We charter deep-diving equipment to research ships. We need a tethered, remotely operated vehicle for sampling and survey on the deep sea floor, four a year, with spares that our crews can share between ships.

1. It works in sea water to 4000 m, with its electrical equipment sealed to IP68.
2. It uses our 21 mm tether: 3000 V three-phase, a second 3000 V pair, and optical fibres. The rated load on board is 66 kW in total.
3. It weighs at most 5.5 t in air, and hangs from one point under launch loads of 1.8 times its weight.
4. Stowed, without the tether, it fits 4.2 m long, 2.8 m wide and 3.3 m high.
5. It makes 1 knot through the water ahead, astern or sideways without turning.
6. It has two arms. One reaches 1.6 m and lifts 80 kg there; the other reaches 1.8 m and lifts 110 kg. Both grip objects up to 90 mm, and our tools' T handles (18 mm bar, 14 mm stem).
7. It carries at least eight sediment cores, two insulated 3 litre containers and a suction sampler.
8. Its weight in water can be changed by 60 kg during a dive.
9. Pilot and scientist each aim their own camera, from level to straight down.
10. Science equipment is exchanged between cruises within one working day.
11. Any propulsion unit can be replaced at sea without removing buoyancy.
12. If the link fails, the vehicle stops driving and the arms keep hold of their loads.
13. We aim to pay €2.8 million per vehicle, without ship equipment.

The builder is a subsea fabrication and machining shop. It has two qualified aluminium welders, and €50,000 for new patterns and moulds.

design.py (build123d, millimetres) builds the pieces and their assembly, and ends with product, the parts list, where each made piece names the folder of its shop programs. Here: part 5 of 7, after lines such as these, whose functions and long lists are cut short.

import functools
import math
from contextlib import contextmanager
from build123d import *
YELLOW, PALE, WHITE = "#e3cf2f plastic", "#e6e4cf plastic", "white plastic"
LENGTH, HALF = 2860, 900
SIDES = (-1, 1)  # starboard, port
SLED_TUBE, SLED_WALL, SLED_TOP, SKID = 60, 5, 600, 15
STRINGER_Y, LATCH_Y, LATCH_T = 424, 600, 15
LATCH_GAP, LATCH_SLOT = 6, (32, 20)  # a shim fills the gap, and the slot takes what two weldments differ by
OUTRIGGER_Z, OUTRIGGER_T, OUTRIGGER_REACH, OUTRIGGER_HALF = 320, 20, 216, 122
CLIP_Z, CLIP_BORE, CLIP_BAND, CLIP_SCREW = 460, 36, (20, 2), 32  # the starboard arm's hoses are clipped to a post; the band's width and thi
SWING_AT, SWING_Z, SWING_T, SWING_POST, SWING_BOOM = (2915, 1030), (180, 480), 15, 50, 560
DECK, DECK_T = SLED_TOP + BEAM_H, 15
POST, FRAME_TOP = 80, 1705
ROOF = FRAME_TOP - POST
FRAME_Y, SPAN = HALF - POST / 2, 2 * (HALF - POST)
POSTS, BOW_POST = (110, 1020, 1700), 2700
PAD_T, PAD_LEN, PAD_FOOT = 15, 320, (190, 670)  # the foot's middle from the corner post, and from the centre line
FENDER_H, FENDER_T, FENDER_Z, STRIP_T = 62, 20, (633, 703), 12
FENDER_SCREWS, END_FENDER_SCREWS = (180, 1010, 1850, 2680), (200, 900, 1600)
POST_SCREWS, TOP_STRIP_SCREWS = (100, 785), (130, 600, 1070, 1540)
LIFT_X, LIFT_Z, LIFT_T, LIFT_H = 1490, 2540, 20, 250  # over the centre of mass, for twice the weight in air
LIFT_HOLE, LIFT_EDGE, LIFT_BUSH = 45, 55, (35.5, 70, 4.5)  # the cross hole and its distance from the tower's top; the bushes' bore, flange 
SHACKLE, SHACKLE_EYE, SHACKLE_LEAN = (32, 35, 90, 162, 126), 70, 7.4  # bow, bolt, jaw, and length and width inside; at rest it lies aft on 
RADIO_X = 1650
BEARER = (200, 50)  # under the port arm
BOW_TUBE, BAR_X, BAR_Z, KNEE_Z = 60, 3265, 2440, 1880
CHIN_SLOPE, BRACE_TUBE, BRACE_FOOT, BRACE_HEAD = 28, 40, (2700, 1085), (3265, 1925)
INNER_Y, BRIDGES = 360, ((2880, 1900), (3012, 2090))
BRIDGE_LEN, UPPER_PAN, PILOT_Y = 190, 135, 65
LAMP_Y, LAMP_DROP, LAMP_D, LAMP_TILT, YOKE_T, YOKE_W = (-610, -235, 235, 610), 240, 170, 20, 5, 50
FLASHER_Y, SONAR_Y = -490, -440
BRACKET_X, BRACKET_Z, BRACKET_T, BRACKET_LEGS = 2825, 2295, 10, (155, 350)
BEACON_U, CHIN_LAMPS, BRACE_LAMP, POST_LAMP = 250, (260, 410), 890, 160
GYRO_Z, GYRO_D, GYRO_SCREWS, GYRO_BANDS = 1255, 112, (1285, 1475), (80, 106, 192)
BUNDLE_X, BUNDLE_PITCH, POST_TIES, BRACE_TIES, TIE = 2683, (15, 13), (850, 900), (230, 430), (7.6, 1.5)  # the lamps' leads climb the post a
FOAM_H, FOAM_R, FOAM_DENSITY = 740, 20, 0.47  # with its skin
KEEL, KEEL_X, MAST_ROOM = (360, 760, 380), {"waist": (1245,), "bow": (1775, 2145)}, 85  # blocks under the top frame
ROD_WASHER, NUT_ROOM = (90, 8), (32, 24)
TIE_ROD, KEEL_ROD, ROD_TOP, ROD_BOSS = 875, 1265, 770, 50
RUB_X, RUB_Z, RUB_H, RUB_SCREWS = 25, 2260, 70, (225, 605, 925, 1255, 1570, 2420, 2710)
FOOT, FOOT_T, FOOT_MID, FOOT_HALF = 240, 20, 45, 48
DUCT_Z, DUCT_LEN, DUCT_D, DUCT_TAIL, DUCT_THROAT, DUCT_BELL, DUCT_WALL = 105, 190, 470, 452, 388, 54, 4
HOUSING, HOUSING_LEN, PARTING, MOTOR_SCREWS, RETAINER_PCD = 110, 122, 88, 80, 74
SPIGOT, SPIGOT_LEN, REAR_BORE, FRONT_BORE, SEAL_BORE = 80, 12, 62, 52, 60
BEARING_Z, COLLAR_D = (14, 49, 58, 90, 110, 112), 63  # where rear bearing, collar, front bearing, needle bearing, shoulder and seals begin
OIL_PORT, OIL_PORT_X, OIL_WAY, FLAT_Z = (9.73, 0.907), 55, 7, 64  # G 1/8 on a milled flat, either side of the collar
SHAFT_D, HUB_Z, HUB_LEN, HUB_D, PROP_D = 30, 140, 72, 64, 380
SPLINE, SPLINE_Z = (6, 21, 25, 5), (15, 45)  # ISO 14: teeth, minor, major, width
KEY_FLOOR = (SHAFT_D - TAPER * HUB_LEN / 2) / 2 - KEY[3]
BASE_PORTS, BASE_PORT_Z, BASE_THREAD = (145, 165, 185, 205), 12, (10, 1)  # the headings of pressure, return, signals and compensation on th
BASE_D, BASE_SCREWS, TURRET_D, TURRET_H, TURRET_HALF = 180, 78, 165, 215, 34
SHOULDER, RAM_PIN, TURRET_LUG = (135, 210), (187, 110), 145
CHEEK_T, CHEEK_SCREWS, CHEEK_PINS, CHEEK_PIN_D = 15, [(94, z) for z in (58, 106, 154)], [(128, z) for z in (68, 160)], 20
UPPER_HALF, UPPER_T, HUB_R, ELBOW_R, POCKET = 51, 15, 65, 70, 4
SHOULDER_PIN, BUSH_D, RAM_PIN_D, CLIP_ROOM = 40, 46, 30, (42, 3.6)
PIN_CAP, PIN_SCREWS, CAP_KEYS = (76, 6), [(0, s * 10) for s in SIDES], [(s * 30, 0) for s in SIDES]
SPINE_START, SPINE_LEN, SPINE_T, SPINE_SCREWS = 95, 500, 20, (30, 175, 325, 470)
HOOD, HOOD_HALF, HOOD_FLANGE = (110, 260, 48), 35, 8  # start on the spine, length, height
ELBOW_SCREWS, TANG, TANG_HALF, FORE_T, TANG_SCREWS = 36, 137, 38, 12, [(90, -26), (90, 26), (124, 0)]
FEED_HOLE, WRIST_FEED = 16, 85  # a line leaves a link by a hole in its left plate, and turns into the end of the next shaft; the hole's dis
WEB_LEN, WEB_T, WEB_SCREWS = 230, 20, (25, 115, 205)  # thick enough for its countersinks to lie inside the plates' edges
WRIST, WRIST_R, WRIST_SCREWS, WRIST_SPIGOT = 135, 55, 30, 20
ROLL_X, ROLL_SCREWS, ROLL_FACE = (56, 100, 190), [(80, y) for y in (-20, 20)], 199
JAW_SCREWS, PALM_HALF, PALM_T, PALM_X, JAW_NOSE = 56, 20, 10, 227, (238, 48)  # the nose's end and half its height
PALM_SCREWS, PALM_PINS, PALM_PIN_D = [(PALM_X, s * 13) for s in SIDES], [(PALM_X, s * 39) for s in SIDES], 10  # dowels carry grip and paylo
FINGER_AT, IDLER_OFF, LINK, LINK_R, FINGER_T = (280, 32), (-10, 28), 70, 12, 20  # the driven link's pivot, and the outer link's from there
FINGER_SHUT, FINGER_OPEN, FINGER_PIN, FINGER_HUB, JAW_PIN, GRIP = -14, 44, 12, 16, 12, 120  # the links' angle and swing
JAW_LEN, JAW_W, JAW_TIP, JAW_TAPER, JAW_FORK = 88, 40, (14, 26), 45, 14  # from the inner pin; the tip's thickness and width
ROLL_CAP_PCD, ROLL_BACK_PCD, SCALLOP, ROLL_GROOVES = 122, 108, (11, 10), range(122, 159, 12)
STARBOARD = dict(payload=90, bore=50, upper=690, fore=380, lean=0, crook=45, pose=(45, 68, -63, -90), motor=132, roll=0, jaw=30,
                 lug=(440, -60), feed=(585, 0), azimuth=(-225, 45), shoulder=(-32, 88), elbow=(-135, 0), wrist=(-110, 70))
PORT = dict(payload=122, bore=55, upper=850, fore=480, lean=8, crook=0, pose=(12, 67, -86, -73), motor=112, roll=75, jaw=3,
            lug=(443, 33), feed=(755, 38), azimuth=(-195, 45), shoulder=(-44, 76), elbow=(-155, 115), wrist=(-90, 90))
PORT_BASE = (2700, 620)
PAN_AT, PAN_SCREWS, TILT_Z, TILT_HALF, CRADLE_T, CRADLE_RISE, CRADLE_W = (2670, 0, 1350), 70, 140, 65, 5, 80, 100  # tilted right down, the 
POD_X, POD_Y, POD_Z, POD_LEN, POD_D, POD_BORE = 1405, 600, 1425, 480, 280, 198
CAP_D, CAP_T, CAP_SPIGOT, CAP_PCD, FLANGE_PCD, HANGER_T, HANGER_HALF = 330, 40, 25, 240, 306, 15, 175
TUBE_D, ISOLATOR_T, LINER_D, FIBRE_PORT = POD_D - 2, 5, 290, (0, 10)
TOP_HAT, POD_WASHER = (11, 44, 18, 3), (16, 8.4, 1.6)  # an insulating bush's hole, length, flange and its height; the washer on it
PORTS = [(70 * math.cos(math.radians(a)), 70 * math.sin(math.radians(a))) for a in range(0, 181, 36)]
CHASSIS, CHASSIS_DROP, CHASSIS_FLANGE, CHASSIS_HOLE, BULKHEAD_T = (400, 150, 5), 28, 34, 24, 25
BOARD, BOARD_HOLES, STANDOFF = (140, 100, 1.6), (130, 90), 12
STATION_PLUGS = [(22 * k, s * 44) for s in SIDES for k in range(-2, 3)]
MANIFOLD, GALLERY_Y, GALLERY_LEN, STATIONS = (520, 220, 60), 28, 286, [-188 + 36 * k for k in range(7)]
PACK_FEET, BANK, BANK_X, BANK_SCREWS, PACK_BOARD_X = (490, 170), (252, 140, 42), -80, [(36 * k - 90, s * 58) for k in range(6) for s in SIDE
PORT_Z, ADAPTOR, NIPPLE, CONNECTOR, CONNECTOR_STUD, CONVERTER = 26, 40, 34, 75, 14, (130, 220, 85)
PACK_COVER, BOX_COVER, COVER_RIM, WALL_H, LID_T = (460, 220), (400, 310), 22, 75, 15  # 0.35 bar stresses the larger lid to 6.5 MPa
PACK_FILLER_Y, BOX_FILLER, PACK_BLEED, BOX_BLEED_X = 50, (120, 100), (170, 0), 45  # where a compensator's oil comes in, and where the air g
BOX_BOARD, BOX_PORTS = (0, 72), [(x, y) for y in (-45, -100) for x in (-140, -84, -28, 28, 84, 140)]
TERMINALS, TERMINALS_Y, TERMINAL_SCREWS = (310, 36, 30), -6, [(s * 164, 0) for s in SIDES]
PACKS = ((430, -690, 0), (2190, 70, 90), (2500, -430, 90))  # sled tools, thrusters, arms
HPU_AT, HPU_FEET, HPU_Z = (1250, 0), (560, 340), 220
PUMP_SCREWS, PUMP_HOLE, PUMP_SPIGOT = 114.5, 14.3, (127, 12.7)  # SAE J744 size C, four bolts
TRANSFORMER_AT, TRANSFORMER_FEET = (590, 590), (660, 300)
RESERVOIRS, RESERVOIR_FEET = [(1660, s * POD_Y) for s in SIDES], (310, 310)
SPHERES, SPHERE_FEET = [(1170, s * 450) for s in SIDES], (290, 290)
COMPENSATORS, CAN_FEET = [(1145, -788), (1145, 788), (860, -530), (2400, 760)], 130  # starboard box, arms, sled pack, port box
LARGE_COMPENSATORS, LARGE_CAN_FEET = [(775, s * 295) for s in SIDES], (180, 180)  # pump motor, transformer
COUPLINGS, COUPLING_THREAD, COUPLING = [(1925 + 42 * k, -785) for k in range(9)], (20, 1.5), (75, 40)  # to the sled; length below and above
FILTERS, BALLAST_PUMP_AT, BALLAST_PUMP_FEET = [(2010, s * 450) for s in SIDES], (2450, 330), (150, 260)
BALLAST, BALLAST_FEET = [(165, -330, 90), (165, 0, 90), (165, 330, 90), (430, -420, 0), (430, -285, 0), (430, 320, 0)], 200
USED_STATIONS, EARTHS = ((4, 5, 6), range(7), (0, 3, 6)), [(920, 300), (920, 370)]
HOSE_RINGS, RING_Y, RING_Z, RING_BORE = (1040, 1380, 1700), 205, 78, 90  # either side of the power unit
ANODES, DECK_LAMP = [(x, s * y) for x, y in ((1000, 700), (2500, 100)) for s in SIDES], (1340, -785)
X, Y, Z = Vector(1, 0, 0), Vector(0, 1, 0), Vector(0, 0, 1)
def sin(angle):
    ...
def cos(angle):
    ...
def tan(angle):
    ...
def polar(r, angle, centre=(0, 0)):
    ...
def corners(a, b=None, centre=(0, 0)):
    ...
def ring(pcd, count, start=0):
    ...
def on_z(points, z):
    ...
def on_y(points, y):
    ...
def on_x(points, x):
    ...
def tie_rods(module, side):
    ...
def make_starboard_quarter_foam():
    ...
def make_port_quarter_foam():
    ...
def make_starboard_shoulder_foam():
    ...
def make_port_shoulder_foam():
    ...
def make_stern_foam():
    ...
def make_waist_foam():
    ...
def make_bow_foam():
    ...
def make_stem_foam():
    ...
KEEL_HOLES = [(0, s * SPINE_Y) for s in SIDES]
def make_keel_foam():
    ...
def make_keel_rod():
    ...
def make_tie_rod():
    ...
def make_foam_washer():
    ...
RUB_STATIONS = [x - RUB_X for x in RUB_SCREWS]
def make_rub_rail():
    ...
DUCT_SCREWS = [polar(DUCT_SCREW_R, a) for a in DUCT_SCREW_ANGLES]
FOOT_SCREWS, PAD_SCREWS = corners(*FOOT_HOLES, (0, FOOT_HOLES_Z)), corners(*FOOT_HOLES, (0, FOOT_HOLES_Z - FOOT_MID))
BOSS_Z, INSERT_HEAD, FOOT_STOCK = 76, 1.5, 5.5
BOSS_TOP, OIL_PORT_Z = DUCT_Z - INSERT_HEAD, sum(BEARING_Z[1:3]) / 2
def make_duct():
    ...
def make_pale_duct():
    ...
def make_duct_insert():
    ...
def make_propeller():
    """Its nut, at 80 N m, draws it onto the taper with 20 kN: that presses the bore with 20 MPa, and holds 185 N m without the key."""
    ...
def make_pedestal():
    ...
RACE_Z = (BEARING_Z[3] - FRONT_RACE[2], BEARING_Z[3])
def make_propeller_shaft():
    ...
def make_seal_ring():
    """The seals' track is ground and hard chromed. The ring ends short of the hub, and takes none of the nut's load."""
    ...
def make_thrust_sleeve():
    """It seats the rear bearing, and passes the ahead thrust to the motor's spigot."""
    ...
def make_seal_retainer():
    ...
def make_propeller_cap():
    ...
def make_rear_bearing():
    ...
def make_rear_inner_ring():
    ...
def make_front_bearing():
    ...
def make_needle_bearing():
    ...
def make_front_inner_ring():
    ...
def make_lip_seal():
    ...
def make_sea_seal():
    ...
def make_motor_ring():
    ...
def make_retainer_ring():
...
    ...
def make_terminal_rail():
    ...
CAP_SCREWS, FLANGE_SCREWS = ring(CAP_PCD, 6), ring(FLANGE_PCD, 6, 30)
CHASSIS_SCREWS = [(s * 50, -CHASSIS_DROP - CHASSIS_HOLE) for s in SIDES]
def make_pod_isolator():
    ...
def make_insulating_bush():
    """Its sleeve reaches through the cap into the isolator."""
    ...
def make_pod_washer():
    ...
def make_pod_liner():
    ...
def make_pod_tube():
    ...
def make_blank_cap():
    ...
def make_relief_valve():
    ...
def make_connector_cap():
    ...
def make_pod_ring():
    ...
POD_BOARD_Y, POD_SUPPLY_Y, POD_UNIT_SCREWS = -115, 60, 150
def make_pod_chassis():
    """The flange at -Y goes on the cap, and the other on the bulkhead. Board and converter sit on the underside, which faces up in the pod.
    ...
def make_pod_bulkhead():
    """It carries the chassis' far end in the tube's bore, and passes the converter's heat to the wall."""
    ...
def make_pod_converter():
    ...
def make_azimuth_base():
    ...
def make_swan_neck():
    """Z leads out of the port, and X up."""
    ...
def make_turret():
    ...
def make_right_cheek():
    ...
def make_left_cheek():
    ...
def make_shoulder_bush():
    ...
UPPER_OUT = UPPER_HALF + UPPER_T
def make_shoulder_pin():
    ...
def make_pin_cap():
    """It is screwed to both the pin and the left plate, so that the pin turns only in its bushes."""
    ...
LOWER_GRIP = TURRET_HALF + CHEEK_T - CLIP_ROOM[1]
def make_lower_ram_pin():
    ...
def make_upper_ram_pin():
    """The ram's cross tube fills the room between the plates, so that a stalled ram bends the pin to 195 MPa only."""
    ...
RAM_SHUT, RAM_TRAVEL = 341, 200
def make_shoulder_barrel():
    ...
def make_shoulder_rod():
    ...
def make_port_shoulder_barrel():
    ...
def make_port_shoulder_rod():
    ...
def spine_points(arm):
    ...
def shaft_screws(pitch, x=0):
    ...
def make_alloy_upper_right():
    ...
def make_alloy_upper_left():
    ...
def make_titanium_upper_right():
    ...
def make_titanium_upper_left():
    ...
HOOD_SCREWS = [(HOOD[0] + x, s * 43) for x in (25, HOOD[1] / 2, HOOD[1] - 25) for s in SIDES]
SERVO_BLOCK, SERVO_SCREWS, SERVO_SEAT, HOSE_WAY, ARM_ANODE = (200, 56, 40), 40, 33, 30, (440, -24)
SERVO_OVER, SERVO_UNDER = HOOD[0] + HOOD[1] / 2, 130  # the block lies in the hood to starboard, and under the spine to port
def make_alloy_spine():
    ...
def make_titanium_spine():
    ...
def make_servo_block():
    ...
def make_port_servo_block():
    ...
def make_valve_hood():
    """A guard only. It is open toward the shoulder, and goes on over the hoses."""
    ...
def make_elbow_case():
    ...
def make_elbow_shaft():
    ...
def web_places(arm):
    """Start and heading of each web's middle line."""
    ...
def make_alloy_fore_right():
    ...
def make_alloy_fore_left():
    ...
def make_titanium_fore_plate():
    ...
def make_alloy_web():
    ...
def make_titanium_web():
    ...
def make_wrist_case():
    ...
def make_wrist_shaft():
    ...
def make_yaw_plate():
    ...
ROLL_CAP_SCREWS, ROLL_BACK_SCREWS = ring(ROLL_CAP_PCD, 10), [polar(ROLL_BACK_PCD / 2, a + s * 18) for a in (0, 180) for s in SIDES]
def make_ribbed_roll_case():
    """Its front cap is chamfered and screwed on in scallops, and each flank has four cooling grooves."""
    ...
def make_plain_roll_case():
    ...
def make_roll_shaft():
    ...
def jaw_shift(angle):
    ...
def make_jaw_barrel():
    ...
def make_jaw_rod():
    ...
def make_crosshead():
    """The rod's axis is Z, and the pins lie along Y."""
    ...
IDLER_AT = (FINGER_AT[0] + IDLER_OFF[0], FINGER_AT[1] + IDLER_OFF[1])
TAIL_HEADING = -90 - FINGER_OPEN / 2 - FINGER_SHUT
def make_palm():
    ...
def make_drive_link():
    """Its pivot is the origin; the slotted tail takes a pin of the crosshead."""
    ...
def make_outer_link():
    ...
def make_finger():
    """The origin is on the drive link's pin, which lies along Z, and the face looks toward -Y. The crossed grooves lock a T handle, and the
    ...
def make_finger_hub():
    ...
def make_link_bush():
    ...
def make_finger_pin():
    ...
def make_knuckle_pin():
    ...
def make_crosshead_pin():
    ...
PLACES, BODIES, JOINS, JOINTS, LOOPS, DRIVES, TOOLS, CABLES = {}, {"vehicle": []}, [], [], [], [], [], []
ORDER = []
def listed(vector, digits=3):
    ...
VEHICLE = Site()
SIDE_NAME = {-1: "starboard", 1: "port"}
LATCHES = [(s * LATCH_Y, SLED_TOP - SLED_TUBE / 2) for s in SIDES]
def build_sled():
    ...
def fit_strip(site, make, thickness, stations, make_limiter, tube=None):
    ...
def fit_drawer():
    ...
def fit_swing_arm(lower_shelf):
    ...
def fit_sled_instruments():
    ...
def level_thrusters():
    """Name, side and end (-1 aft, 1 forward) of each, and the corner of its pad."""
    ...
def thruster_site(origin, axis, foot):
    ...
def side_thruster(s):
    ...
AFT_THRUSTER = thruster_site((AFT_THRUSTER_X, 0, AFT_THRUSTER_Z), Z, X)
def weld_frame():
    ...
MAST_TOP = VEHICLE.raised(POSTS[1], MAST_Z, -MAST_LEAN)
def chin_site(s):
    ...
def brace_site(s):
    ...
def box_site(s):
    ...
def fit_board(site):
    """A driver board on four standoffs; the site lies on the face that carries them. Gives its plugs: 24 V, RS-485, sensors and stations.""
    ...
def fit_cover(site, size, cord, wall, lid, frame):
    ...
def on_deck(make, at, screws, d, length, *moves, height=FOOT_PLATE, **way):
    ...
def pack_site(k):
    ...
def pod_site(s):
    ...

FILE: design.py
def fit_plant():
    lift = Z * 10
    on_deck(make_pump_motor, HPU_AT, corners(*HPU_FEET), 12, 25, lift, X * -1700, splay=100)
    pump = VEHICLE.at((HPU_AT[0] + PUMP_FACE, HPU_AT[1], DECK + HPU_Z), X, Y)
    pump.put(make_tandem_pump, via=Z * 1300)
    pump.screws(on_z(corners(PUMP_SCREWS), 20), Z, 12, 40, splay=50)
    for at in RESERVOIRS:
        on_deck(make_reservoir, at, corners(*RESERVOIR_FEET), 10, 25, lift, X * -1900)
    for at in SPHERES:
        on_deck(make_buoyancy_sphere, at, corners(*SPHERE_FEET), 12, 25, lift, X * -1450, splay=35)
    on_deck(make_transformer, TRANSFORMER_AT, corners(*TRANSFORMER_FEET), 12, 25, lift, X * -1000)
    for at in FILTERS:
        on_deck(make_oil_filter, at, CAN_SCREWS, 10, 25, lift, X * 1000, splay=25)
    on_deck(make_ballast_pump, BALLAST_PUMP_AT, corners(*BALLAST_PUMP_FEET), 10, 25, lift, X * 600)
    for at in COMPENSATORS:
        on_deck(make_compensator, at, CAN_SCREWS, 10, 25, lift, Y * math.copysign(600, at[1]), splay=0)
    for at in LARGE_COMPENSATORS:
        on_deck(make_large_compensator, at, corners(*LARGE_CAN_FEET), 10, 25, lift, X * -1000)
    VEHICLE.screws(on_z(EARTHS, DECK), Z, 8, 12, splay=0, then=[Z * 40])
    VEHICLE.put(make_deck_lamp, (*DECK_LAMP, DECK), via=[Z * 20, Y * -200])
    for at in BALLAST:
        on_deck(make_trim_weight, at, BALLAST_SCREWS, 12, 80, Z * 100, X * -650, height=67, then=[Z * 40])
    for k in range(len(PACKS)):
        site, top = pack_site(k), pack_site(k).at((0, 0, MANIFOLD[2]))
        with VEHICLE.group(f"valve pack {k + 1}", *([lift, X * 30, Y * -400] if k == 0 else [Z * 260, X * 850])):
            site.put(make_manifold)
            top.put(make_valve_bank, (BANK_X, 0, 0), via=Z * 50)
            top.screws(on_z(placed(BANK_SCREWS, BANK_X, 0), BANK[2]), Z, 8, 55)
            wire_pack(top, fit_board(top.headed((PACK_BOARD_X, 0, 0), 90)))
            site.put(make_bulkhead_connector, (MANIFOLD[0] / 2, 0, PORT_Z), X, via=X * 30)
            for mouth in GALLERIES:
                site.put(make_hose_adaptor, mouth, -X, via=X * -30)
            for s in SIDES:
                for n, x in enumerate(STATIONS):
                    site.put(make_service_adaptor if n in USED_STATIONS[k] else make_service_plug, (x, s * MANIFOLD[1] / 2, PORT_Z), Y * s, via=Y * s * 25)
            fit_cover(top, PACK_COVER, make_pack_ring, make_pack_wall, make_pack_cover, make_pack_clamp)
            for point, out in PACK_PLUGS:
                top.put(make_port_plug, Vector(point) + Z * WALL_H, out, via=out * 20)
        top.screws(on_z(corners(*PACK_FEET), 0), Z, 10, 75, then=[Z * 150])
    for s in SIDES:
        site, face = box_site(s), box_site(s).at((0, 0, PAD_T))
        wire_box(s, fit_board(face.at((*BOX_BOARD, 0))))
        face.put(make_terminal_rail, (0, TERMINALS_Y, 0), via=Z * 50)
        face.screws(on_z(placed(TERMINAL_SCREWS, 0, TERMINALS_Y), 4), Z, 5, 12)
        kinds = {"signals": make_signal_connector, "camera": make_video_connector}
        site.unit([(site.at((x, y, 0), -Z), kinds.get(use, make_bulkhead_connector)) for (x, y), use in zip(BOX_PORTS, BOX_USES[s])], Z * -30)
        fit_cover(face, BOX_COVER, make_box_ring, make_box_wall, make_box_cover, make_box_clamp)
        for point, out in BOX_PLUGS:
            face.put(make_port_plug, point, out, via=out * 20)
    for s in SIDES:
        fit_pod(s)


BOX_USES = {-1: ("power", "signals", "arm", "probes", "gyro", "sonar", *["lamp"] * 4, *["floodlight"] * 2),
            1: ("lamp", "spare", "arm", "spare", "signals", "power", *["floodlight"] * 2, *["camera"] * 4)}
POD_SIGNALS = {-1: 3, 1: 4}  # the port of each pod that takes the signal lead from its junction box


def fit_pod(s):
    aft, bow = pod_site(s), VEHICLE.at((POD_X + POD_LEN, s * POD_Y, POD_Z), X, Y)
    bow.put(make_pod_liner, (0, 0, -HANGER_T), via=Z * 30, glue=f"Pod stand-{SIDES.index(s) + 1}")
    with aft.group(f"{SIDE_NAME[s]} pod", Z * 1950):
        with aft.group(f"{SIDE_NAME[s]} pod electronics"):
            aft.put(make_connector_cap)
            aft.put(make_pod_ring, (0, 0, -13.5), via=Z * -30)
            aft.unit([(aft.at((x, y, CAP_T)), make_signal_connector if k == POD_SIGNALS[s] else make_bulkhead_connector) for k, (x, y) in enumerate(PORTS)], Z * 30)
            aft.put(make_fibre_connector, (*FIBRE_PORT, CAP_T), via=Z * 30)
            chassis, far = aft.at((0, -CHASSIS_DROP, -CAP_SPIGOT - CHASSIS[0] / 2), -Y, -X), -CAP_SPIGOT - CHASSIS[0]
            chassis.put(make_pod_chassis, via=Y * 50)
            aft.screws(on_z(CHASSIS_SCREWS, -CAP_SPIGOT - CHASSIS[2]), -Z, 6, 16)
            aft.put(make_pod_bulkhead, (0, 0, far - BULKHEAD_T), via=Z * -50)
            aft.screws(on_z(CHASSIS_SCREWS, far + CHASSIS[2]), Z, 6, 16)
            chassis.put(make_pod_converter, (0, POD_SUPPLY_Y, 0), -Z, via=Z * -150)
            chassis.screws([(0, POD_SUPPLY_Y + k * POD_UNIT_SCREWS / 2, CHASSIS[2]) for k in SIDES], Z, 6, 12)
            wire_pod(aft, chassis, fit_board(chassis.at((0, POD_BOARD_Y, 0), -Z)))
        bow.put(make_pod_tube, (0, 0, -POD_LEN), via=Z * 500)
        aft.screws(on_z(CAP_SCREWS, CAP_T), Z, 8, 55)
        with bow.group(f"{SIDE_NAME[s]} blank cap", Z * 60):
            bow.put(make_blank_cap)
            bow.put(make_pod_ring, (0, 0, -13.5), via=Z * -30)
            bow.put(make_relief_valve, (0, 0, CAP_T), via=Z * 20)
        bow.screws(on_z(CAP_SCREWS, CAP_T), Z, 8, 55)
        aft.put(make_pod_isolator, (0, 0, -ISOLATOR_T), via=Z * -600)
        aft.unit([(aft.at(p), make_insulating_bush) for p in on_z(FLANGE_SCREWS, CAP_T)], Z * 50)
    aft.unit([(aft.at(p), make_pod_washer) for p in on_z(FLANGE_SCREWS, CAP_T + TOP_HAT[3])], Z * 20)
    aft.screws(on_z(FLANGE_SCREWS, CAP_T + TOP_HAT[3] + POD_WASHER[2]), Z, 8, 65)


THRUSTERS, HOUSINGS = {}, {}


def fit_thruster(name, site, bend, duct_piece, *moves, aside=()):
    """bend: the way in which the motor's barrel leans. aside: a further move of the foot's bolts."""
    _, collar, front, needle, _, seals = BEARING_Z
    rotor, nose = site.at(body=name), site.at((0, 0, HOUSING_LEN))
    axis = site.way(Z)
    motor = VEHICLE.at(site.point(), axis, axis.cross(bend))
    with VEHICLE.group(name, *moves):
        pedestal = site.put(make_pedestal)
        site.put(make_needle_bearing, (0, 0, needle), via=Z * -130, press=pedestal)
        site.put(make_front_bearing, (0, 0, front), via=Z * -110, press=pedestal)
        with site.group(f"{name} shaft", Z * -260):
            shaft = rotor.put(make_propeller_shaft)
            for z in RACE_Z:
                rotor.put(make_front_inner_ring, (0, 0, z), via=Z * 170, press=shaft)
            rotor.put(make_rear_inner_ring, (0, 0, SPLINE_Z[0]), via=Z * -40, press=shaft)
        with site.group(f"{name} rear bearing", Z * -70):
            cartridge = site.put(make_thrust_sleeve, (0, 0, SPIGOT_LEN))
            site.put(make_rear_bearing, (0, 0, collar), -Z, via=Z * 40, press=cartridge)
        rotor.put(make_seal_ring, (0, 0, seals), via=Z * 130, press=shaft)
        nose.put(make_retainer_ring, (0, 0, -0.8), via=Z * 120)
        with nose.group(f"{name} seals", Z * 130):
            retainer = nose.put(make_seal_retainer)
            nose.put(make_sea_seal, (0, 0, -2), via=Z * -30, press=retainer)
            nose.put(make_lip_seal, (0, 0, -2), -Z, via=Z * -30, press=retainer)
        nose.screws(on_z(ring(RETAINER_PCD, 4, 45), 8), Z, 5, 20)
        site.put(make_motor_ring, (0, 0, 1.2), via=Z * -30)
        drive = site.unit([(motor, make_thruster_motor), (rotor, make_thruster_motor_shaft)], Z * -70)
        site.screws(on_z(corners(MOTOR_SCREWS), -14), -Z, 12, 30, splay=0)
        rotor.put(make_propeller_key, (KEY_FLOOR, 0, HUB_Z + HUB_LEN / 2), X, Z, [X * 20, Z * 100])
        rotor.put(make_propeller, (0, 0, HUB_Z), via=Z * 110)
        rotor.put(make_propeller_washer, (0, 0, HUB_Z + HUB_LEN), via=Z * 40)
        rotor.put(make_propeller_nut, (0, 0, HUB_Z + HUB_LEN + 3), via=Z * 40)
        rotor.put(make_propeller_cap, (0, 0, HUB_Z + HUB_LEN), via=Z * 40)
        rotor.put(make_cap_locking_screw, (0, 0, HUB_Z + HUB_LEN + 32), via=Z * 30)
        with site.group(f"{name} duct", Z * 200):
            nozzle = site.put(duct_piece, (0, 0, DUCT_Z))
            for x, y in DUCT_SCREWS:
                site.put(make_duct_insert, (x, y, DUCT_Z), -Z, via=Z * -30, crimp=nozzle)
        site.screws(on_z(DUCT_SCREWS, BOSS_Z - 10), -Z, 6, 55)
    site.screws(on_y(FOOT_SCREWS, FOOT_T - FOOT), Y, 12, 35, "Hex bolt", then=[Z * -90, *aside])
    rotor.joint(name, VEHICLE, Z, None, (drive, 125, 138, 6420))
    THRUSTERS[name], HOUSINGS[name] = motor, site


def fit_thrusters():
    for name, s, end, corner in level_thrusters():
        axis = Vector(end, -s, 0).normalized()
        foot = Vector(corner.X - end * PAD_FOOT[0], s * PAD_FOOT[1], ROOF)
        fit_thruster(name, thruster_site(foot - Z * FOOT - axis * FOOT_MID, axis, Z), Vector(-end, -s, 0).normalized(), make_duct, Y * -s * (120 if end < 0 else 15), X * end * 850)
    for s in SIDES:
        site = side_thruster(s)
        fit_thruster(f"{SIDE_NAME[s]} vertical thruster", site, site.way(-Y), make_pale_duct, Y * s * 600, aside=[X * 140])
    fit_thruster("aft vertical thruster", AFT_THRUSTER, X, make_pale_duct, X * -5, Z * 600)


def fit_camera(name, base, size, body_piece, dome_piece, tilt, pan_range, tilt_range, *moves, side_entry=False):
    """Both units hang, so a positive tilt looks down. side_entry: the camera's back passes close under its bridge, so its socket is in its flank."""
    housing = base.at(body=f"{name} pan")
    head = housing.raised(0, TILT_Z, tilt, f"{name} tilt")
    parts = base.unit([(base, make_pan_base), (housing, make_pan_housing), (head, make_tilt_shaft)], *moves)
    base.screws(on_z(corners(PAN_SCREWS), 10), Z, 8, 20, splay=50)
    lens = head.at((0, 0, CRADLE_RISE + size[0] / 2 + 12), X, Y)
    with head.group(name, Z * 100, X * 500):
        head.put(make_camera_cradle, (0, 0, CRADLE_RISE), -Z)
        head.unit([(lens, body_piece), (lens.at((0, 0, size[1] - 12)), dome_piece)], Z * 50)
        head.screws(on_z(CAMERA_SCREWS, CRADLE_RISE - CRADLE_T), -Z, 8, 16, "Button screw")
    for s in SIDES:
        head.screws(on_y(TILT_SCREWS, s * (TILT_HALF + CRADLE_T)), Y * s, 8, 20)
    housing.joint(f"{name} pan", base, Z, pan_range, (parts[:2], 60, 80, 30))
    head.joint(f"{name} tilt", housing, -Y, [a - tilt for a in tilt_range], (parts[1:], 60, 80, 30))
    side, back, level = TILT_HALF + 50, -size[2], CRADLE_RISE + size[0] / 2 + 12
    if side_entry:
        socket, way = gland(head, (back + SIDE_SOCKET, size[0] / 2, level), Y), []
    else:
        socket, way = gland(head, (back, 0, level), -X), [(-70, side, 40), (back - 45, side, level)]
    lay(8, HOSE, gland(head, (0, TILT_HALF, 0), Y), socket, *map(head.point, way), body=head.body)
    return base


def lamp_site(y):
    return VEHICLE.at((BAR_X, y, BAR_Z - BOW_TUBE / 2 - LAMP_DROP), X * cos(LAMP_TILT) - Z * sin(LAMP_TILT), Z)


def small_lamp_sites():
    """Each lamp's site, from its screw's place on a starboard face and the lamp's lean."""
    seats = [(chin_site(-1).point((x, -BOW_TUBE / 2, 0)), 0) for x in CHIN_LAMPS]
    seats += [(brace_site(-1).point((BRACE_LAMP, -BRACE_TUBE / 2, 0)), 18), (Vector(BAR_X, -HALF, KNEE_Z + POST_LAMP), 42)]
    return [VEHICLE.at(p, Z * cos(lean) + X * sin(lean)).at((-EAR[0], -EAR[1], 0)) for p, lean in seats]


def fit_bow():
    under, over = BAR_Z - BOW_TUBE / 2, BAR_Z + BOW_TUBE / 2
    VEHICLE.put(make_flasher, (BAR_X, FLASHER_Y, over), via=Z * 50)
    VEHICLE.screws([(BAR_X, FLASHER_Y, under)], -Z, 12, 75)
    sonar = VEHICLE.at((BAR_X, SONAR_Y, under))
    sonar.unit([(sonar, make_sonar), (sonar.at((120, 0, -75), X), make_sonar_head)], X * 200)
    sonar.screws([(0, 0, BOW_TUBE)], Z, 12, 75)
    x, z = BRIDGES[1]
    for s in SIDES:
        lens = VEHICLE.at((x + UPPER_PAN - 30, s * PILOT_Y, z + PAD_T + PILOT_CAMERA[0] / 2 + 12), X, Y)
        lens.unit([(lens, make_pilot_camera), (lens.at((0, 0, PILOT_CAMERA[1] - 12)), make_pilot_camera_dome)], Z * 350)
        VEHICLE.screws([(x + UPPER_PAN - 30, s * PILOT_Y, z)], -Z, 8, 25)
    for y in LAMP_Y:
        VEHICLE.put(make_lamp_yoke, (BAR_X, y, under), -Z, via=X * 100)
        VEHICLE.screws([(BAR_X, y, under - YOKE_T)], -Z, 12, 80)
        VEHICLE.nuts([(BAR_X, y, over)], Z, 12)
        lamp = lamp_site(y)
        lamp.unit([(lamp, make_floodlight), (lamp.at((0, 0, 60)), make_floodlight_glass)], Z * 300)
        for s in SIDES:
            lamp.screws([(0, s * (LAMP_D / 2 + 5 + YOKE_T), 0)], Y * s, 10, 20, "Button screw")
    for site, tube in zip(small_lamp_sites(), (make_chin_rail, make_chin_rail, make_bow_brace, make_bow_upright)):
        site.rivet_nuts([(*EAR, 0)], -Y, 8, tube)
        site.put(make_small_lamp, via=Y * -100)
        site.screws([(EAR[0], EAR[1] - 12, 0)], -Y, 8, 30)


def fit_ties():
    seats = [(VEHICLE.at((BOW_POST, -FRAME_Y, z)), make_post_tie, "Bow post-1") for z in POST_TIES]
    for site, make, tube in seats + [(brace_site(-1).at((u, 0, 0), X, -Z), make_brace_tie, "Bow brace-1") for u in BRACE_TIES]:
        site.put(make, tie=tube)
        ORDER[-1]["in_place"] = "tied"


def fit_gyro():
    site = VEHICLE.at((BOW_POST, -HALF - GYRO_OFF, GYRO_Z), Z, -X)
    site.unit([(site, make_gyro_cradle), (site, make_gyro), *[(site.at((0, 0, z)), make_gyro_band) for z in GYRO_BANDS]], Y * 100)
    VEHICLE.screws([(BOW_POST, -SPAN / 2, z) for z in GYRO_SCREWS], Y, 12, 95)


def fit_sensor_bracket():
    face = VEHICLE.at((BRACKET_X, -HALF, BRACKET_Z))
    face.rivet_nuts(on_y(BRACKET_SCREWS, 0), -Y, 8, make_bow_upright)
    with face.group("sensor bracket", Y * -250):
        face.put(make_sensor_bracket, z=-Y)
        low, high = face.at((BRACKET_LEGS[0], 26, 0)), face.at((BRACKET_LEGS[1], 26, sum(SENSOR_SCREWS)), -Z, -X)
        face.unit([(low, make_water_probe), (low.at((0, 0, 55)), make_probe_plug)], Y * 100)
        face.unit([(high, make_water_probe), (high.at((0, 0, -380), -Z), make_probe_plug)], Y * 100)
        beacon = face.at((BEACON_U, 95, 0))
        face.unit([(beacon, make_transponder), (beacon.at((0, 0, 125)), make_transponder_collar), (beacon.at((0, 0, 190)), make_transponder_head)], Y * 100)
        face.screws(on_y([(x, z) for x in BRACKET_LEGS for z in SENSOR_SCREWS] + [(BEACON_U, z) for z in BEACON_SCREWS], -BRACKET_T), -Y, 8, 20, "Button screw")
    face.screws(on_y(BRACKET_SCREWS, -BRACKET_T), -Y, 8, 30, "Button screw")


FRAME_FACE = VEHICLE.at((0, 0, FRAME_TOP))


def stand_rods(points, make):
    """The rods hang in the top frame by a nut each."""
    FRAME_FACE.unit([(FRAME_FACE.at((x, y, ROD_TOP)), make) for x, y in points], Z * 600)
    FRAME_FACE.nuts(on_z(points, 0), Z, 16, then=[Z * ROD_TOP])


def fit_keels():
    under = -POST - KEEL[2]
    for x in (*KEEL_X["waist"], *KEEL_X["bow"]):
        points, way = placed(KEEL_HOLES, x, 0), X * (-1700 if x < LIFT_X else 1500)
        FRAME_FACE.put(make_keel_foam, (x, 0, under), via=[Z * -300, way])
        stand_rods(points, make_keel_rod)
        FRAME_FACE.unit([(FRAME_FACE.at((*p, under - ROD_WASHER[1])), make_foam_washer) for p in points], Z * -50)
        FRAME_FACE.nuts(on_z(points, under - ROD_WASHER[1]), -Z, 16, then=[Z * -30])


def fit_lift_eye():
    head = VEHICLE.at((LIFT_X, 0, LIFT_Z - LIFT_EDGE))
    for s in SIDES:
        head.put(make_lift_bush, (0, s * POST / 2, 0), Y * s, via=Y * s * 50, press="Lift tower-1")
    eye = head.raised(0, 0, 180 + SHACKLE_LEAN, "lift eye")
    eye.put(make_lift_eye, z=Y, via=Z * -150)
    bolt = eye.put(make_shackle_bolt, z=Y, via=Y * -220)
    eye.put(make_shackle_nut, (0, SHACKLE_HALF, 0), Y, via=Y * 50)
    eye.put(make_shackle_pin, (-SWING_POST / 2, SHACKLE_LOCK, 0), X, via=X * -60, press=bolt)
    eye.joint("lift eye", VEHICLE, Y, slack=True)


def fit_foam():
    for module, side, make in (("stern", 0, make_stern_foam), ("waist", 1, make_waist_foam), ("waist", -1, make_waist_foam), ("bow", 0, make_bow_foam), ("stem", 0, make_stem_foam),
                               ("quarter", -1, make_starboard_quarter_foam), ("quarter", 1, make_port_quarter_foam),
                               ("shoulder", -1, make_starboard_shoulder_foam), ("shoulder", 1, make_port_shoulder_foam)):
        points = tie_rods(module, side)
        if module not in KEEL_X:
            stand_rods(points, make_tie_rod)
            for x, y in points:
                way_out = {"quarter": [Z * -120, X * 70], "stem": [Z * -200], "shoulder": [Z * -60] * (x < BOW_POST)}.get(module, [])
                FRAME_FACE.nuts([(x, y, -POST)], -Z, 16, then=way_out)
        site = FRAME_FACE.headed((2 * points[0][0], 0, 0), 180) if (module, side) == ("waist", -1) else FRAME_FACE
        site.put(make, via=Z * 1000)
        FRAME_FACE.unit([(FRAME_FACE.at((*p, FOAM_H)), make_foam_washer) for p in points], Z * 50)
        FRAME_FACE.nuts(on_z(points, FOAM_H + ROD_WASHER[1]), Z, 16)
    for s in SIDES:
        fit_strip(VEHICLE.at((RUB_X, s * (HALF + FENDER_T / 2), RUB_Z), Y * s), make_rub_rail, FENDER_T, RUB_STATIONS, make_rail_limiter)
    fit_lift_eye()
    beacon = FRAME_FACE.at((RADIO_X, 0, FOAM_H))
    beacon.unit([(beacon, make_radio_beacon), (beacon.at((0, 0, 160)), make_radio_beacon_cap)], Z * 50)
    MAST_TOP.put(make_termination, (0, 0, PAD_T), via=Z * 50)
    MAST_TOP.screws(on_z(MAST_SCREWS, PAD_T + 14), Z, 10, 30)


def fit_fenders():
    for z in FENDER_Z:
        fit_strip(VEHICLE.at((LENGTH + FENDER_T / 2, -HALF - FENDER_T, z), X), make_end_fender, FENDER_T, END_FENDER_STATIONS, make_long_limiter, make_end_beam)
    for s in SIDES:
        for z in FENDER_Z:
            fit_strip(VEHICLE.at((0, s * (HALF + FENDER_T / 2), z), Y * s), make_side_fender, FENDER_T, FENDER_SCREWS, make_long_limiter, make_side_beam)
        for x in POSTS:
            fit_strip(VEHICLE.at((x, s * (HALF + STRIP_T / 2), DECK), Y * s, Z), make_post_strip, STRIP_T, POST_SCREWS, make_short_limiter, make_side_post)
        fit_strip(VEHICLE.at((POSTS[0] - POST / 2, s * (HALF + STRIP_T / 2), ROOF + POST / 2), Y * s), make_top_strip, STRIP_T, TOP_STRIP_SCREWS, make_short_limiter, make_top_rail)


def build_finger(name, hand, slide, opening):
    """Two links and the finger that they carry, on the hand's +Z side."""
    angle, slot = FINGER_SHUT + opening, X * cos(TAIL_HEADING) + Z * sin(TAIL_HEADING)
    drive, outer = hand.raised(*FINGER_AT, angle, f"{name} drive link"), hand.raised(*IDLER_AT, angle, f"{name} outer link")
    finger = hand.raised(*polar(LINK, angle, FINGER_AT), 0, f"{name} finger")
    for link, make, way_out in ((drive, make_drive_link, slot * -80), (outer, make_outer_link, Z * 60)):
        with link.group(link.body, way_out):
            eyes = link.put(make, (0, FINGER_T / 2, 0), -Y)
            link.put(make_finger_hub, (0, 0.2 - PALM_HALF, 0), Y, via=Y * 50, press=eyes)
            link.put(make_link_bush, (LINK, -FINGER_T / 2, 0), Y, via=Y * 30, press=eyes)
        link.at(body=hand.body).clipped(make_finger_pin, (0, 0, 0), FINGER_PIN, PALM_HALF + PALM_T)
        link.joint(link.body, hand, -Y)
    finger.put(make_finger, z=-Y, via=X * 60)
    for pin in on_y([(0, 0), IDLER_OFF], 0):
        finger.clipped(make_knuckle_pin, pin, FINGER_PIN, JAW_W / 2)
    finger.joint(finger.body, drive, -Y)
    across = listed(hand.way(Y), 6)
    LOOPS.append({"between": [drive.body, slide.body], "type": "slot", "at": listed(hand.point((FINGER_AT[0] + jaw_shift(opening), 0, JAW_PIN))),
                  "axis": across, "along": listed(drive.way(slot), 6)})
    LOOPS.append({"between": [outer.body, finger.body], "at": listed(outer.point((LINK, 0, 0))), "axis": across})

def build_hand(name, arm, wrist, yaw, roll_piece):
    """Yaw plates, wrist motor and gripper; X runs along the hand from the yaw axis."""
    hand, shift = yaw.at(z=Z * cos(arm["roll"]) + Y * sin(arm["roll"]), body=f"{name} hand"), jaw_shift(arm["jaw"])
    for s in SIDES:
        yaw.put(make_yaw_plate, (0, 0, s * TANG_HALF), Z * s, via=Z * s * 60)
        yaw.screws(on_z(shaft_screws(WRIST_SCREWS), s * (TANG_HALF + FORE_T)), Z * s, 8, 30, "Button screw")
        if s < 0:
            with yaw.group(f"{name} wrist motor", Z * 150):
                roll = yaw.unit([(yaw, roll_piece), (hand, make_roll_shaft)])
                if roll_piece is make_ribbed_roll_case:
                    yaw.screws(on_x(ROLL_CAP_SCREWS, ROLL_X[2] - SCALLOP[1]), X, 5, 12)
                    yaw.screws(on_x(ROLL_BACK_SCREWS, ROLL_X[1]), -X, 5, 12)
    for s in SIDES:
        yaw.screws(on_z(ROLL_SCREWS, s * (TANG_HALF + FORE_T)), Z * s, 10, 35, "Sunk screw")
    slide = hand.at((shift, 0, 0), body=f"{name} jaw")
    ram = hand.unit([(hand, make_jaw_barrel), (slide, make_jaw_rod)], X * 100)
    hand.screws(on_x(corners(JAW_SCREWS), ROLL_FACE + 8), X, 6, 16)
    crosshead = slide.put(make_crosshead, (FINGER_AT[0], 0, 0), X, Z, X * 40)
    for s in SIDES:
        slide.put(make_crosshead_pin, (FINGER_AT[0], -17.5, s * JAW_PIN), Y, via=Y * 60, press=crosshead)
    for s in SIDES:
        hand.put(make_palm, (0, s * PALM_HALF, 0), Y * s, via=Y * s * 60)
        hand.screws(on_y(PALM_SCREWS, s * (PALM_HALF + PALM_T)), Y * s, 8, 25, "Sunk screw")
    for s, which in ((1, "upper"), (-1, "lower")):
        build_finger(f"{name} {which}", hand.at(z=Z * s), slide, arm["jaw"])
    hand.joint(f"{name} roll", yaw, X, None, (roll, 135, 170, 210))
    slide.joint(f"{name} jaw", hand, X, (jaw_shift(0) - shift, jaw_shift(FINGER_OPEN) - shift), (ram, 12000, 16000, 20), "slide")
    TOOLS.append({"on": ram[0], "at": listed(hand.point((FINGER_AT[0] + GRIP, 0, 0))), "payload_kg": arm["payload"]})


ARMS = {}


def base_port(base, k):
    return base.at((*polar(BASE_D / 2, BASE_PORTS[k]), BASE_PORT_Z), Vector(polar(1, BASE_PORTS[k])), Z)


def fit_arm(name, arm, base, parts, *moves):
    """parts: right and left upper plates, spine, right and left forearm plates, web, roll case, the ram's barrel and rod, servo block."""
    heading, upper_angle, fore_angle, hand_angle = arm["pose"]
    turret = VEHICLE.headed(base.point(), heading, f"{name} turret")
    upper = turret.raised(*SHOULDER, upper_angle, f"{name} upper arm")
    fore = upper.raised(arm["upper"], 0, fore_angle - upper_angle, f"{name} forearm")
    wrist = fore.raised(arm["fore"], 0, hand_angle - fore_angle, f"{name} wrist")
    yaw, tang, spine = wrist.at((WRIST, 0, 0), body=f"{name} roll housing"), fore.raised(0, 0, arm["crook"]), upper.raised(0, 0, arm["lean"]).at((SPINE_START, 0, HUB_R - SPINE_T / 2))
    foot, lug = on_y([RAM_PIN, arm["lug"]], 0)
    eyes = [(turret, turret.point(foot)), (upper, upper.point(lug))][::-1 if arm["crook"] else 1]
    line, across = eyes[1][1] - eyes[0][1], turret.way(Y)
    barrel = VEHICLE.at(eyes[0][1], line, across.cross(line), f"{name} ram barrel")
    piston = VEHICLE.at(eyes[1][1], -line, across.cross(-line), f"{name} ram rod")
    with VEHICLE.group(f"{name} arm", *moves):
        azimuth = base.unit([(base, make_azimuth_base), (turret, make_turret)])
        for s, make in zip(SIDES, (make_right_cheek, make_left_cheek)):
            with turret.group(f"{name} {SIDE_NAME[s]} cheek", Y * s * 100):
                side = turret.put(make, (0, s * TURRET_HALF, 0), Y * s)
                turret.put(make_shoulder_bush, (SHOULDER[0], s * (TURRET_HALF + CHEEK_T), SHOULDER[1]), Y * s, via=Y * s * 40, press=side)
            turret.screws(on_y(CHEEK_SCREWS, s * (TURRET_HALF + CHEEK_T)), Y * s, 12, 40, "Sunk screw")
        ram = turret.unit([(barrel, parts[7]), (piston, parts[8])], X * 200)
        turret.clipped(make_lower_ram_pin, foot, RAM_PIN_D, LOWER_GRIP)
        upper.put(parts[0], (0, -UPPER_HALF, 0), -Y, via=Y * -100)
        upper.put(make_shoulder_pin, (0, -UPPER_OUT, 0), -Y, via=Y * -170)
        valves = spine.at((SERVO_OVER, 0, SPINE_T / 2)) if arm["crook"] else spine.at((SERVO_UNDER, 0, -SPINE_T / 2), -Z)
        with spine.group(f"{name} spine", Z * 150):
            spine.put(parts[2])
            valves.put(parts[9], via=Z * 60)
            valves.screws([(s * SERVO_SCREWS, 0, SERVO_SEAT) for s in SIDES], Z, 6, 45)
            spine.put(make_arm_anode, (*ARM_ANODE, -SPINE_T / 2), -Z, via=Z * -30)
        with fore.group(f"{name} forearm", Y * 200):
            elbow = fore.unit([(tang, make_elbow_case), (upper.at((arm["upper"], 0, 0)), make_elbow_shaft)])
            for s, make in zip(SIDES, parts[3:5]):
                fore.put(make, (0, s * TANG_HALF, 0), Y * s, via=Y * s * 60)
                tang.screws(on_y(TANG_SCREWS, s * (TANG_HALF + FORE_T)), Y * s, 10, 35, "Sunk screw")
                if s < 0:
                    for start, angle in web_places(arm):
                        fore.raised(*start, angle).put(parts[5], via=Y * 100)
                    pitch_shaft, yaw_shaft = fore.at((arm["fore"], 0, 0)), yaw.at(z=-Y)
                    joint = fore.unit([(wrist, make_wrist_case), (pitch_shaft, make_wrist_shaft), (yaw_shaft, make_wrist_shaft)], Y * 100)
                fore.screws(on_y([polar(x, angle, start) for start, angle in web_places(arm) for x in WEB_SCREWS], s * (TANG_HALF + FORE_T)), Y * s, 8, 25, "Sunk screw")
                fore.screws(on_y(shaft_screws(WRIST_SCREWS, arm["fore"]), s * (TANG_HALF + FORE_T)), Y * s, 8, 30, "Button screw")
            build_hand(name, arm, wrist, yaw, parts[6])
        upper.put(parts[1], (0, UPPER_HALF, 0), Y, via=Y * 100)
        for s in SIDES:
            upper.screws(on_y(spine_points(arm), s * UPPER_OUT), Y * s, 8, 30, "Button screw")
            upper.screws(on_y(shaft_screws(ELBOW_SCREWS, arm["upper"]), s * UPPER_OUT), Y * s, 10, 35, "Button screw")
        upper.put(make_pin_cap, (0, UPPER_OUT, 0), Y, via=Y * 50)
        for points, d, length in ((PIN_SCREWS, 8, 20), (CAP_KEYS, 6, 16)):
            upper.screws(on_y(points, UPPER_OUT + PIN_CAP[1]), Y, d, length, "Button screw")
        upper.clipped(make_upper_ram_pin, lug, RAM_PIN_D, UPPER_OUT)
        if arm["crook"]:
            spine.put(make_valve_hood, (0, 0, SPINE_T / 2), via=Z * 50)
            spine.screws(on_z(HOOD_SCREWS, SPINE_T / 2 + HOOD_FLANGE), Z, 6, 20)
    seat = OUTRIGGER_T if arm["crook"] else DECK_T + BEARER[1]
    base.screws(on_z(corners(BASE_SCREWS), -seat), -Z, 12, 10 * ((seat + 20) // 10), then=[] if arm["crook"] else [Z * -180])
    if arm["crook"]:
        base_port(base, 3).put(make_swan_neck, via=Z * 20)
    shut = RAM_SHUT - line.length
    lowered, opened = {f"{name} shoulder": -55}, {f"{name} elbow": 100}
    turret.joint(f"{name} azimuth", VEHICLE, Z, arm["azimuth"], (azimuth, 900, 1100, 80), after=lowered | opened)
    # The ram's torque is that with the upper arm near level. At the ends of its stroke the port ram still gives 2750 N m, where payload and arm ask 2360
    upper.joint(f"{name} shoulder", turret, -Y, [a - upper_angle for a in arm["shoulder"]], (ram, 3300, 4400, 65), after=opened)
    fore.joint(f"{name} elbow", upper, -Y, [a - fore_angle + upper_angle for a in arm["elbow"]], (elbow[::-1], 1750, 1900, 50), after=lowered)
    wrist.joint(f"{name} pitch", fore, -Y, [a - hand_angle + fore_angle for a in arm["wrist"]], (joint[1::-1], 820, 900, 100), after=opened)
    yaw.joint(f"{name} yaw", wrist, Z, (-90, 90), (joint[::2], 820, 900, 100))
    barrel.joint(f"{name} ram swing", eyes[0][0], Y)
    piston.joint(f"{name} ram", barrel, -Z, (shut, shut + RAM_TRAVEL), kind="slide")
    LOOPS.append({"between": [piston.body, eyes[1][0].body], "at": listed(eyes[1][1]), "axis": listed(across, 6)})
    ARMS[name] = base, valves, turret, upper
    # One goes back over the shoulder in a loop, to the azimuth's actuator and resolver, and on the port arm to the ram and its sensor too
    if arm["crook"]:
        lay(8, HOSE, gland(valves, (4, -5, 0), -Z), gland(upper, Vector(lug) + (0, -5, 24), Z), body=upper.body, lead=42)
        outlet, back = gland(valves, (4, 5, 0), -Z), gland(valves, (-6, 0, 0), -Z)
    else:
        lay(8, HOSE, gland(turret, (TURRET_LUG, 0, RAM_PIN[1]), X), gland(turret, Vector(foot) - X * 24, -X), body=turret.body, lead=5)
        outlet, back = [gland(valves, (s * SERVO_BLOCK[0] / 2, 5 * (s > 0), SERVO_BLOCK[2] / 2), X * s) for s in (1, -1)]
    inside = [upper.point((x, 0, 22)) for x in (150, 15)] if arm["crook"] else []
    lay(8, HOSE, back, gland(turret, (-8, 28 * bool(inside), TURRET_H), Z), *inside, *[turret.point((x, 28 * bool(inside), z)) for x, z in ((-60, 375), (-90, 278))],
        body=upper.body, lead=(42 if inside else 108, 40), loop=[turret.body] * 3)
    # Each of the others stays on one link: it begins where a union gives it out, and ends in the next shaft, which is pinned to that link
    (x, z), over_ram = arm["feed"], [] if arm["crook"] else [upper.point((arm["lug"][0], 5, arm["lug"][1] + 50))]
    lay(8, HOSE, outlet, gland(upper, (arm["upper"], UPPER_OUT, 0), Y), *over_ram, *[upper.point((x, y, z)) for y in (0, UPPER_OUT + 40)], body=upper.body, lead=(52, 40))
    lay(8, HOSE, gland(tang, (TANG, 0, 0), X), gland(fore, (arm["fore"], TANG_HALF + FORE_T, 0), Y), *[fore.point((arm["fore"] - WRIST_FEED, y, 0)) for y in (-5, TANG_HALF + FORE_T + 40)],
        body=fore.body, lead=(25, 40))
    lay(8, HOSE, gland(yaw, (0, 0, TANG_HALF + FORE_T), Z), gland(yaw, (ROLL_X[1] + 10, 0, arm["motor"] / 2), Z), body=yaw.body, lead=35)


def lay_out():
    shelves = build_sled()
    fit_sled_instruments()
    fit_drawer()
    fit_swing_arm(shelves[0])
    with VEHICLE.group("machinery frame", Z * 200):
        weld_frame()
        VEHICLE.unit([(VEHICLE.at((x, y, DECK - DECK_T), -Z), make_anode) for x, y in ANODES], Z * -200)
        VEHICLE.screws(on_z(ANODES, DECK - DECK_T - 12), -Z, 10, 25)
        VEHICLE.unit([(VEHICLE.at(p, -Z), make_quick_coupling) for p in on_z(COUPLINGS, DECK - DECK_T)], Z * -200)
        VEHICLE.unit([(VEHICLE.at(p), make_hose_ring) for p in on_z(RING_FEET, DECK)], Z * 200)
        VEHICLE.put(make_tether_grommet, (POSTS[1], 0, ROOF), via=Z * -30)
        fit_fenders()
    for e in SIDES:
        end = VEHICLE.at((LENGTH * (e > 0), 0, 0), X * -e, Y * -e)
        seats = [(-e * y, z) for y, z in LATCHES]
        end.unit([(end.at(p), make_latch_shim) for p in on_z(seats, SLED_TUBE)], Y * -100)
        end.screws(on_z(seats, 0), -Z, 16, 110, "Hex bolt")
        end.unit([(end.at(p), make_latch_washer) for p in on_z(seats, SLED_TUBE + LATCH_GAP + LATCH_T)], Z * 40, Y * -70)
        end.nuts(on_z(seats, SLED_TUBE + LATCH_GAP + LATCH_T + 3), Z, 16, then=[Z * 10, Y * -170])
    fit_keels()
    fit_plant()
    fit_gyro()
    fit_thrusters()
    main = fit_camera("main camera", VEHICLE.at(PAN_AT, -Z), MAIN_CAMERA, make_main_camera, make_main_camera_dome, 0, (-45, 45), (-45, 100), X * 400)
    x, z = BRIDGES[0]
    upper = fit_camera("upper camera", VEHICLE.at((x + UPPER_PAN, 0, z), -Z), UPPER_CAMERA, make_upper_camera, make_upper_camera_dome, 15, (-135, 135), (-30, 90), X * 400, side_entry=True)
    fit_foam()
    fit_sensor_bracket()
    fit_bow()
    outrigger = VEHICLE.headed((LENGTH, -HALF, OUTRIGGER_Z + OUTRIGGER_T), -45).at((OUTRIGGER_REACH, 0, 0))
    fit_arm("starboard", STARBOARD, outrigger, (make_alloy_upper_right, make_alloy_upper_left, make_alloy_spine, make_alloy_fore_right, make_alloy_fore_left, make_alloy_web,
            make_ribbed_roll_case, make_shoulder_barrel, make_shoulder_rod, make_servo_block), Z * 20, X * 600)
    fit_arm("port", PORT, VEHICLE.at((*PORT_BASE, DECK)), (make_titanium_upper_right, make_titanium_upper_left, make_titanium_spine, make_titanium_fore_plate,
            make_titanium_fore_plate, make_titanium_web, make_plain_roll_case, make_port_shoulder_barrel, make_port_shoulder_rod, make_port_servo_block), Z * 20, X * 900)
    fit_ties()
    lay_cables(main, upper)


# =====================================================================================================================
# =====================================================================================================================
# A line ends at the port or socket that it serves; its end fitting, the ports of bought units, and the ties that hold it to the frame every 300 mm are not drawn
LEAD, HOSE, BLUE, RED, EARTH, FIBRE = "#d9c23a plastic", "black rubber", "#2f4f9e plastic", "#a8281e plastic", "#6fa02c plastic", "#c8691f plastic"
PLUG_Z = STANDOFF + BOARD[2] + 6
SWEEP = 220  # the longest run-in of a bend


def gland(site, point, way):
    """Where a line leaves a piece, and in which direction."""
    return site.point(point), site.way(way).normalized()


def bends(points, sweep):
    """Each corner of a polyline as the widest arc that fits: (point, direction) at its start, middle and end."""
    result = []
    for k, (before, corner, after) in enumerate(zip(points, points[1:], points[2:])):
        a, b = (corner - before).normalized(), (after - corner).normalized()
        run = min(sweep, (corner - before).length * (0.49 if k else 0.9), (after - corner).length * (0.49 if k < len(points) - 3 else 0.9))
        rise = run * tan(a.get_angle(b) / 4)
        result.append([(corner - a * run, a), (corner + (b - a).normalized() * rise, (a + b).normalized()), (corner + b * run, b)] if rise > 0.01 else [(corner, a)])
    return result


def lay(d, finish, start, end, *corners, body="vehicle", lead=None, loop=(), sweep=SWEEP):
    """A line between two glands. lead: from each to its first corner. loop: the last corners hang free, and swing with these bodies; the far gland is on the last."""
    leads = [p + way * length for (p, way), length in zip((start, end), lead if isinstance(lead, tuple) else [lead or 5 * d] * 2)]
    arcs = bends([start[0], leads[0], *map(Vector, corners), leads[1], end[0]], sweep)
    bodies = [body] * (len(arcs) - len(loop)) + list(loop)
    stations = [(body, *start)]
    for arc, own, after in zip(arcs, bodies, bodies[1:] + bodies[-1:]):
        stations += [(own, *station) for station in (arc if after == own else arc[:2])]
    CABLES.append({"d": d, "finish": finish, "through": [[on, listed(p, 1), listed(way)] for on, p, way in stations + [(bodies[-1], end[0], -end[1])]]})


def wire_pack(top, plugs):
    """Supply and bus come up the riser from the connector; seven stations, and the spool sensors, have a lead to the valve bank."""
    inlet, bus, sensors, *stations = plugs
    face, deep = BANK_X + BANK[0] / 2, PORT_Z - MANIFOLD[2]
    for plug, finish, y, rise in ((inlet, RED, 2.5, 42), (bus, BLUE, -2.5, 34)):
        lay(4, finish, plug, gland(top, (MANIFOLD[0] / 2 - CONNECTOR_STUD, y, deep), -X), *[top.point((RISER_X, y, z)) for z in (PLUG_Z + rise, deep + 28, deep)], lead=(rise, 20))
    for plug, (y, x) in list(zip(stations, STATION_PLUGS))[-len(STATIONS):]:
        rise = 11 if x > 0 else 19
        lay(3, LEAD, plug, gland(top, (face, y, PLUG_Z + rise), X), lead=(rise, 10))
    lay(4, WHITE, sensors, gland(top, (face, 52, PLUG_Z + 17), X), lead=(17, 30))


def wire_box(side, plugs):
    """Every connector has a lead to the terminal rail, which joins each device's supply to the pod's power lead, and its coaxial or serial line to the pod's signal lead.
    The board has its supply, bus and leak sensors from the rail too, and switches only the small lamps."""
    site, (inlet, bus, sensors, *stations) = box_site(side), plugs
    top = PAD_T + TERMINALS[2]

    def to_rail(d, finish, start, x, y, height):
        foot = (site.frame.inverse() * Pos(start[0])).position.Z
        lay(d, finish, start, gland(site, (x, TERMINALS_Y + y, top), Z), lead=(height - foot, height - top))

    for (x, y), use in zip(BOX_PORTS, BOX_USES[side]):
        near = y == BOX_PORTS[0][1]
        finish = {"power": RED, "floodlight": HOSE, "lamp": LEAD, "camera": WHITE}.get(use, BLUE)
        to_rail(4, finish, gland(site, (x, y, CONNECTOR_STUD), Z), x, -11 if near else 2, 62 if near else 78)
    for plug, finish, x, height in ((inlet, RED, -105, 72), (bus, BLUE, -66, 62), (sensors, WHITE, 63, 62)):
        to_rail(4, finish, plug, x, 12, height)
    for plug, (x, _) in list(zip(stations, STATION_PLUGS))[:BOX_USES[side].count("lamp")]:
        to_rail(3, LEAD, plug, x, 12, 58)


def wire_pod(cap, chassis, plugs):
    """The cap's connectors and the board go to the converter and its multiplexer, whose contactors the board's near stations work."""
    inlet, bus, sensors, *stations = plugs
    face = POD_SUPPLY_Y - CONVERTER[1] / 2
    for (x, y), d, finish in [(port, 6, HOSE) for port in PORTS] + [(FIBRE_PORT, 3, FIBRE)]:
        lay(d, finish, gland(cap, (x, y, CAP_T - CONNECTOR_STUD), -Z), gland(chassis, (-x / 2, face, -60 - y / 4), -Y), lead=(90, 40))
    for plug, x, d, finish, rise in ((inlet, -55, 4, RED, 26), (bus, -48, 4, BLUE, 18), (sensors, 55, 4, WHITE, 18),
            *[(plug, x, 3, LEAD, 12) for plug, (x, _) in zip(stations[:5], STATION_PLUGS)]):
        lay(d, finish, plug, gland(chassis, (x, face, -PLUG_Z - rise), -Y), lead=(rise, 10 if d > 3 else 1))


def at_deck(unit, point, way):
    return gland(VEHICLE.at((*unit[:2], DECK)), point, way)


def pod_port(s, k):
    return gland(pod_site(s), (*[*PORTS, FIBRE_PORT][k], CAP_T + CONNECTOR), Z)


def box_port(s, k):
    return gland(box_site(s), (*BOX_PORTS[k], -CONNECTOR), -Z)


def pack_plug(pack):
    return gland(pack_site(pack), (MANIFOLD[0] / 2 + CONNECTOR, 0, PORT_Z), X)


def gallery(pack, s):
    return gland(pack_site(pack), (-MANIFOLD[0] / 2 - ADAPTOR, s * GALLERY_Y, PORT_Z), -X)


def pack_filler(pack):
    return gland(pack_site(pack), (MANIFOLD[0] / 2, PACK_FILLER_Y, PORT_Z), X)


def box_filler(s):
    return gland(box_site(s), (*BOX_FILLER, 0), -Z)


def valve(pack, station, s):
    return gland(pack_site(pack), (STATIONS[station], s * (MANIFOLD[1] / 2 + NIPPLE), PORT_Z), Y * s)


def motor_port(name, s):
    return gland(THRUSTERS[f"{name} thruster"].at((0, 0, MOTOR_KNEE), (0, -sin(MOTOR_BEND), -cos(MOTOR_BEND))), (s * 25, 0, MOTOR_BARREL + 25), Z)


def housing_port(name, s):
    return gland(HOUSINGS[f"{name} thruster"], (s * OIL_PORT_X, 0, OIL_PORT_Z), X * s)


def pump_port(x, point, way):
    return at_deck(HPU_AT, Vector(PUMP_FACE + x, 0, HPU_Z) + Vector(point), way)


def tank_port(x, y):
    return at_deck(TRANSFORMER_AT, (x, y, 365), Z)


def reservoir_port(k, angle, z):
    return at_deck(RESERVOIRS[k], (*polar(170 if z < 190 else 165, angle), z), Vector(polar(1, angle)))


def filter_port(k, s):
    return at_deck(FILTERS[k], (0, s * 52, 55), Y * s)


def compensator_port(k):
    return at_deck(COMPENSATORS[k], (0, 0, 360), Z)


def large_compensator_port(k):
    return at_deck(LARGE_COMPENSATORS[k], (0, 0, 390), Z)


def coupling(k, s):
    """Above the deck (1), or under it (-1)."""
    return at_deck(COUPLINGS[k], (0, 0, -DECK_T + (COUPLING[1] if s > 0 else -COUPLING[0])), Z * s)


def ringed(side, place):
    """The way aft through the three rings on one side of the power unit, which have room for twelve hoses."""
    y, z = (ring(24, 3) + ring(66, 9))[place]
    return [(x, side * (RING_Y + y), DECK + RING_Z + z) for x in (HOSE_RINGS[-1] + 130, HOSE_RINGS[-1], HOSE_RINGS[0], HOSE_RINGS[0] - 130)]


def bundled(place):
    """The way up the starboard bow post and along its brace, for one of the six leads under the ties."""
    x, y = BUNDLE_PITCH[0] * (place % 3 - 1), -HALF - 7 - BUNDLE_PITCH[1] * (place // 3)
    heel = BRACE_FOOT[1] + (BUNDLE_X - BRACE_FOOT[0]) * tan(BRACE_SLOPE)
    way = [(BUNDLE_X + x, y, z) for z in (POST_TIES[0] - 60, POST_TIES[0], POST_TIES[1] + 35)] + [(BUNDLE_X + x, y - BRACE_TUBE, z) for z in (heel - 50, heel)]
    return way + [brace_site(-1).point((u, 0, 0)) + Vector(x, y + HALF - BRACE_TUBE / 2, 0) for u in (BRACE_TIES[1] + 10, BRACE_TIES[1] + 90)]


HOSE_PITCH = 13
BIGHT = [(2240, -800, CLIP_Z), *[(x, -HALF - CLIP_BORE / 2 - CLIP_BAND[1], CLIP_Z) for x in (2280, 2540)], (2870, -1370, 470), (3040, -1330, 600), (3050, -1100, 625), (3070, -1000, 650)]
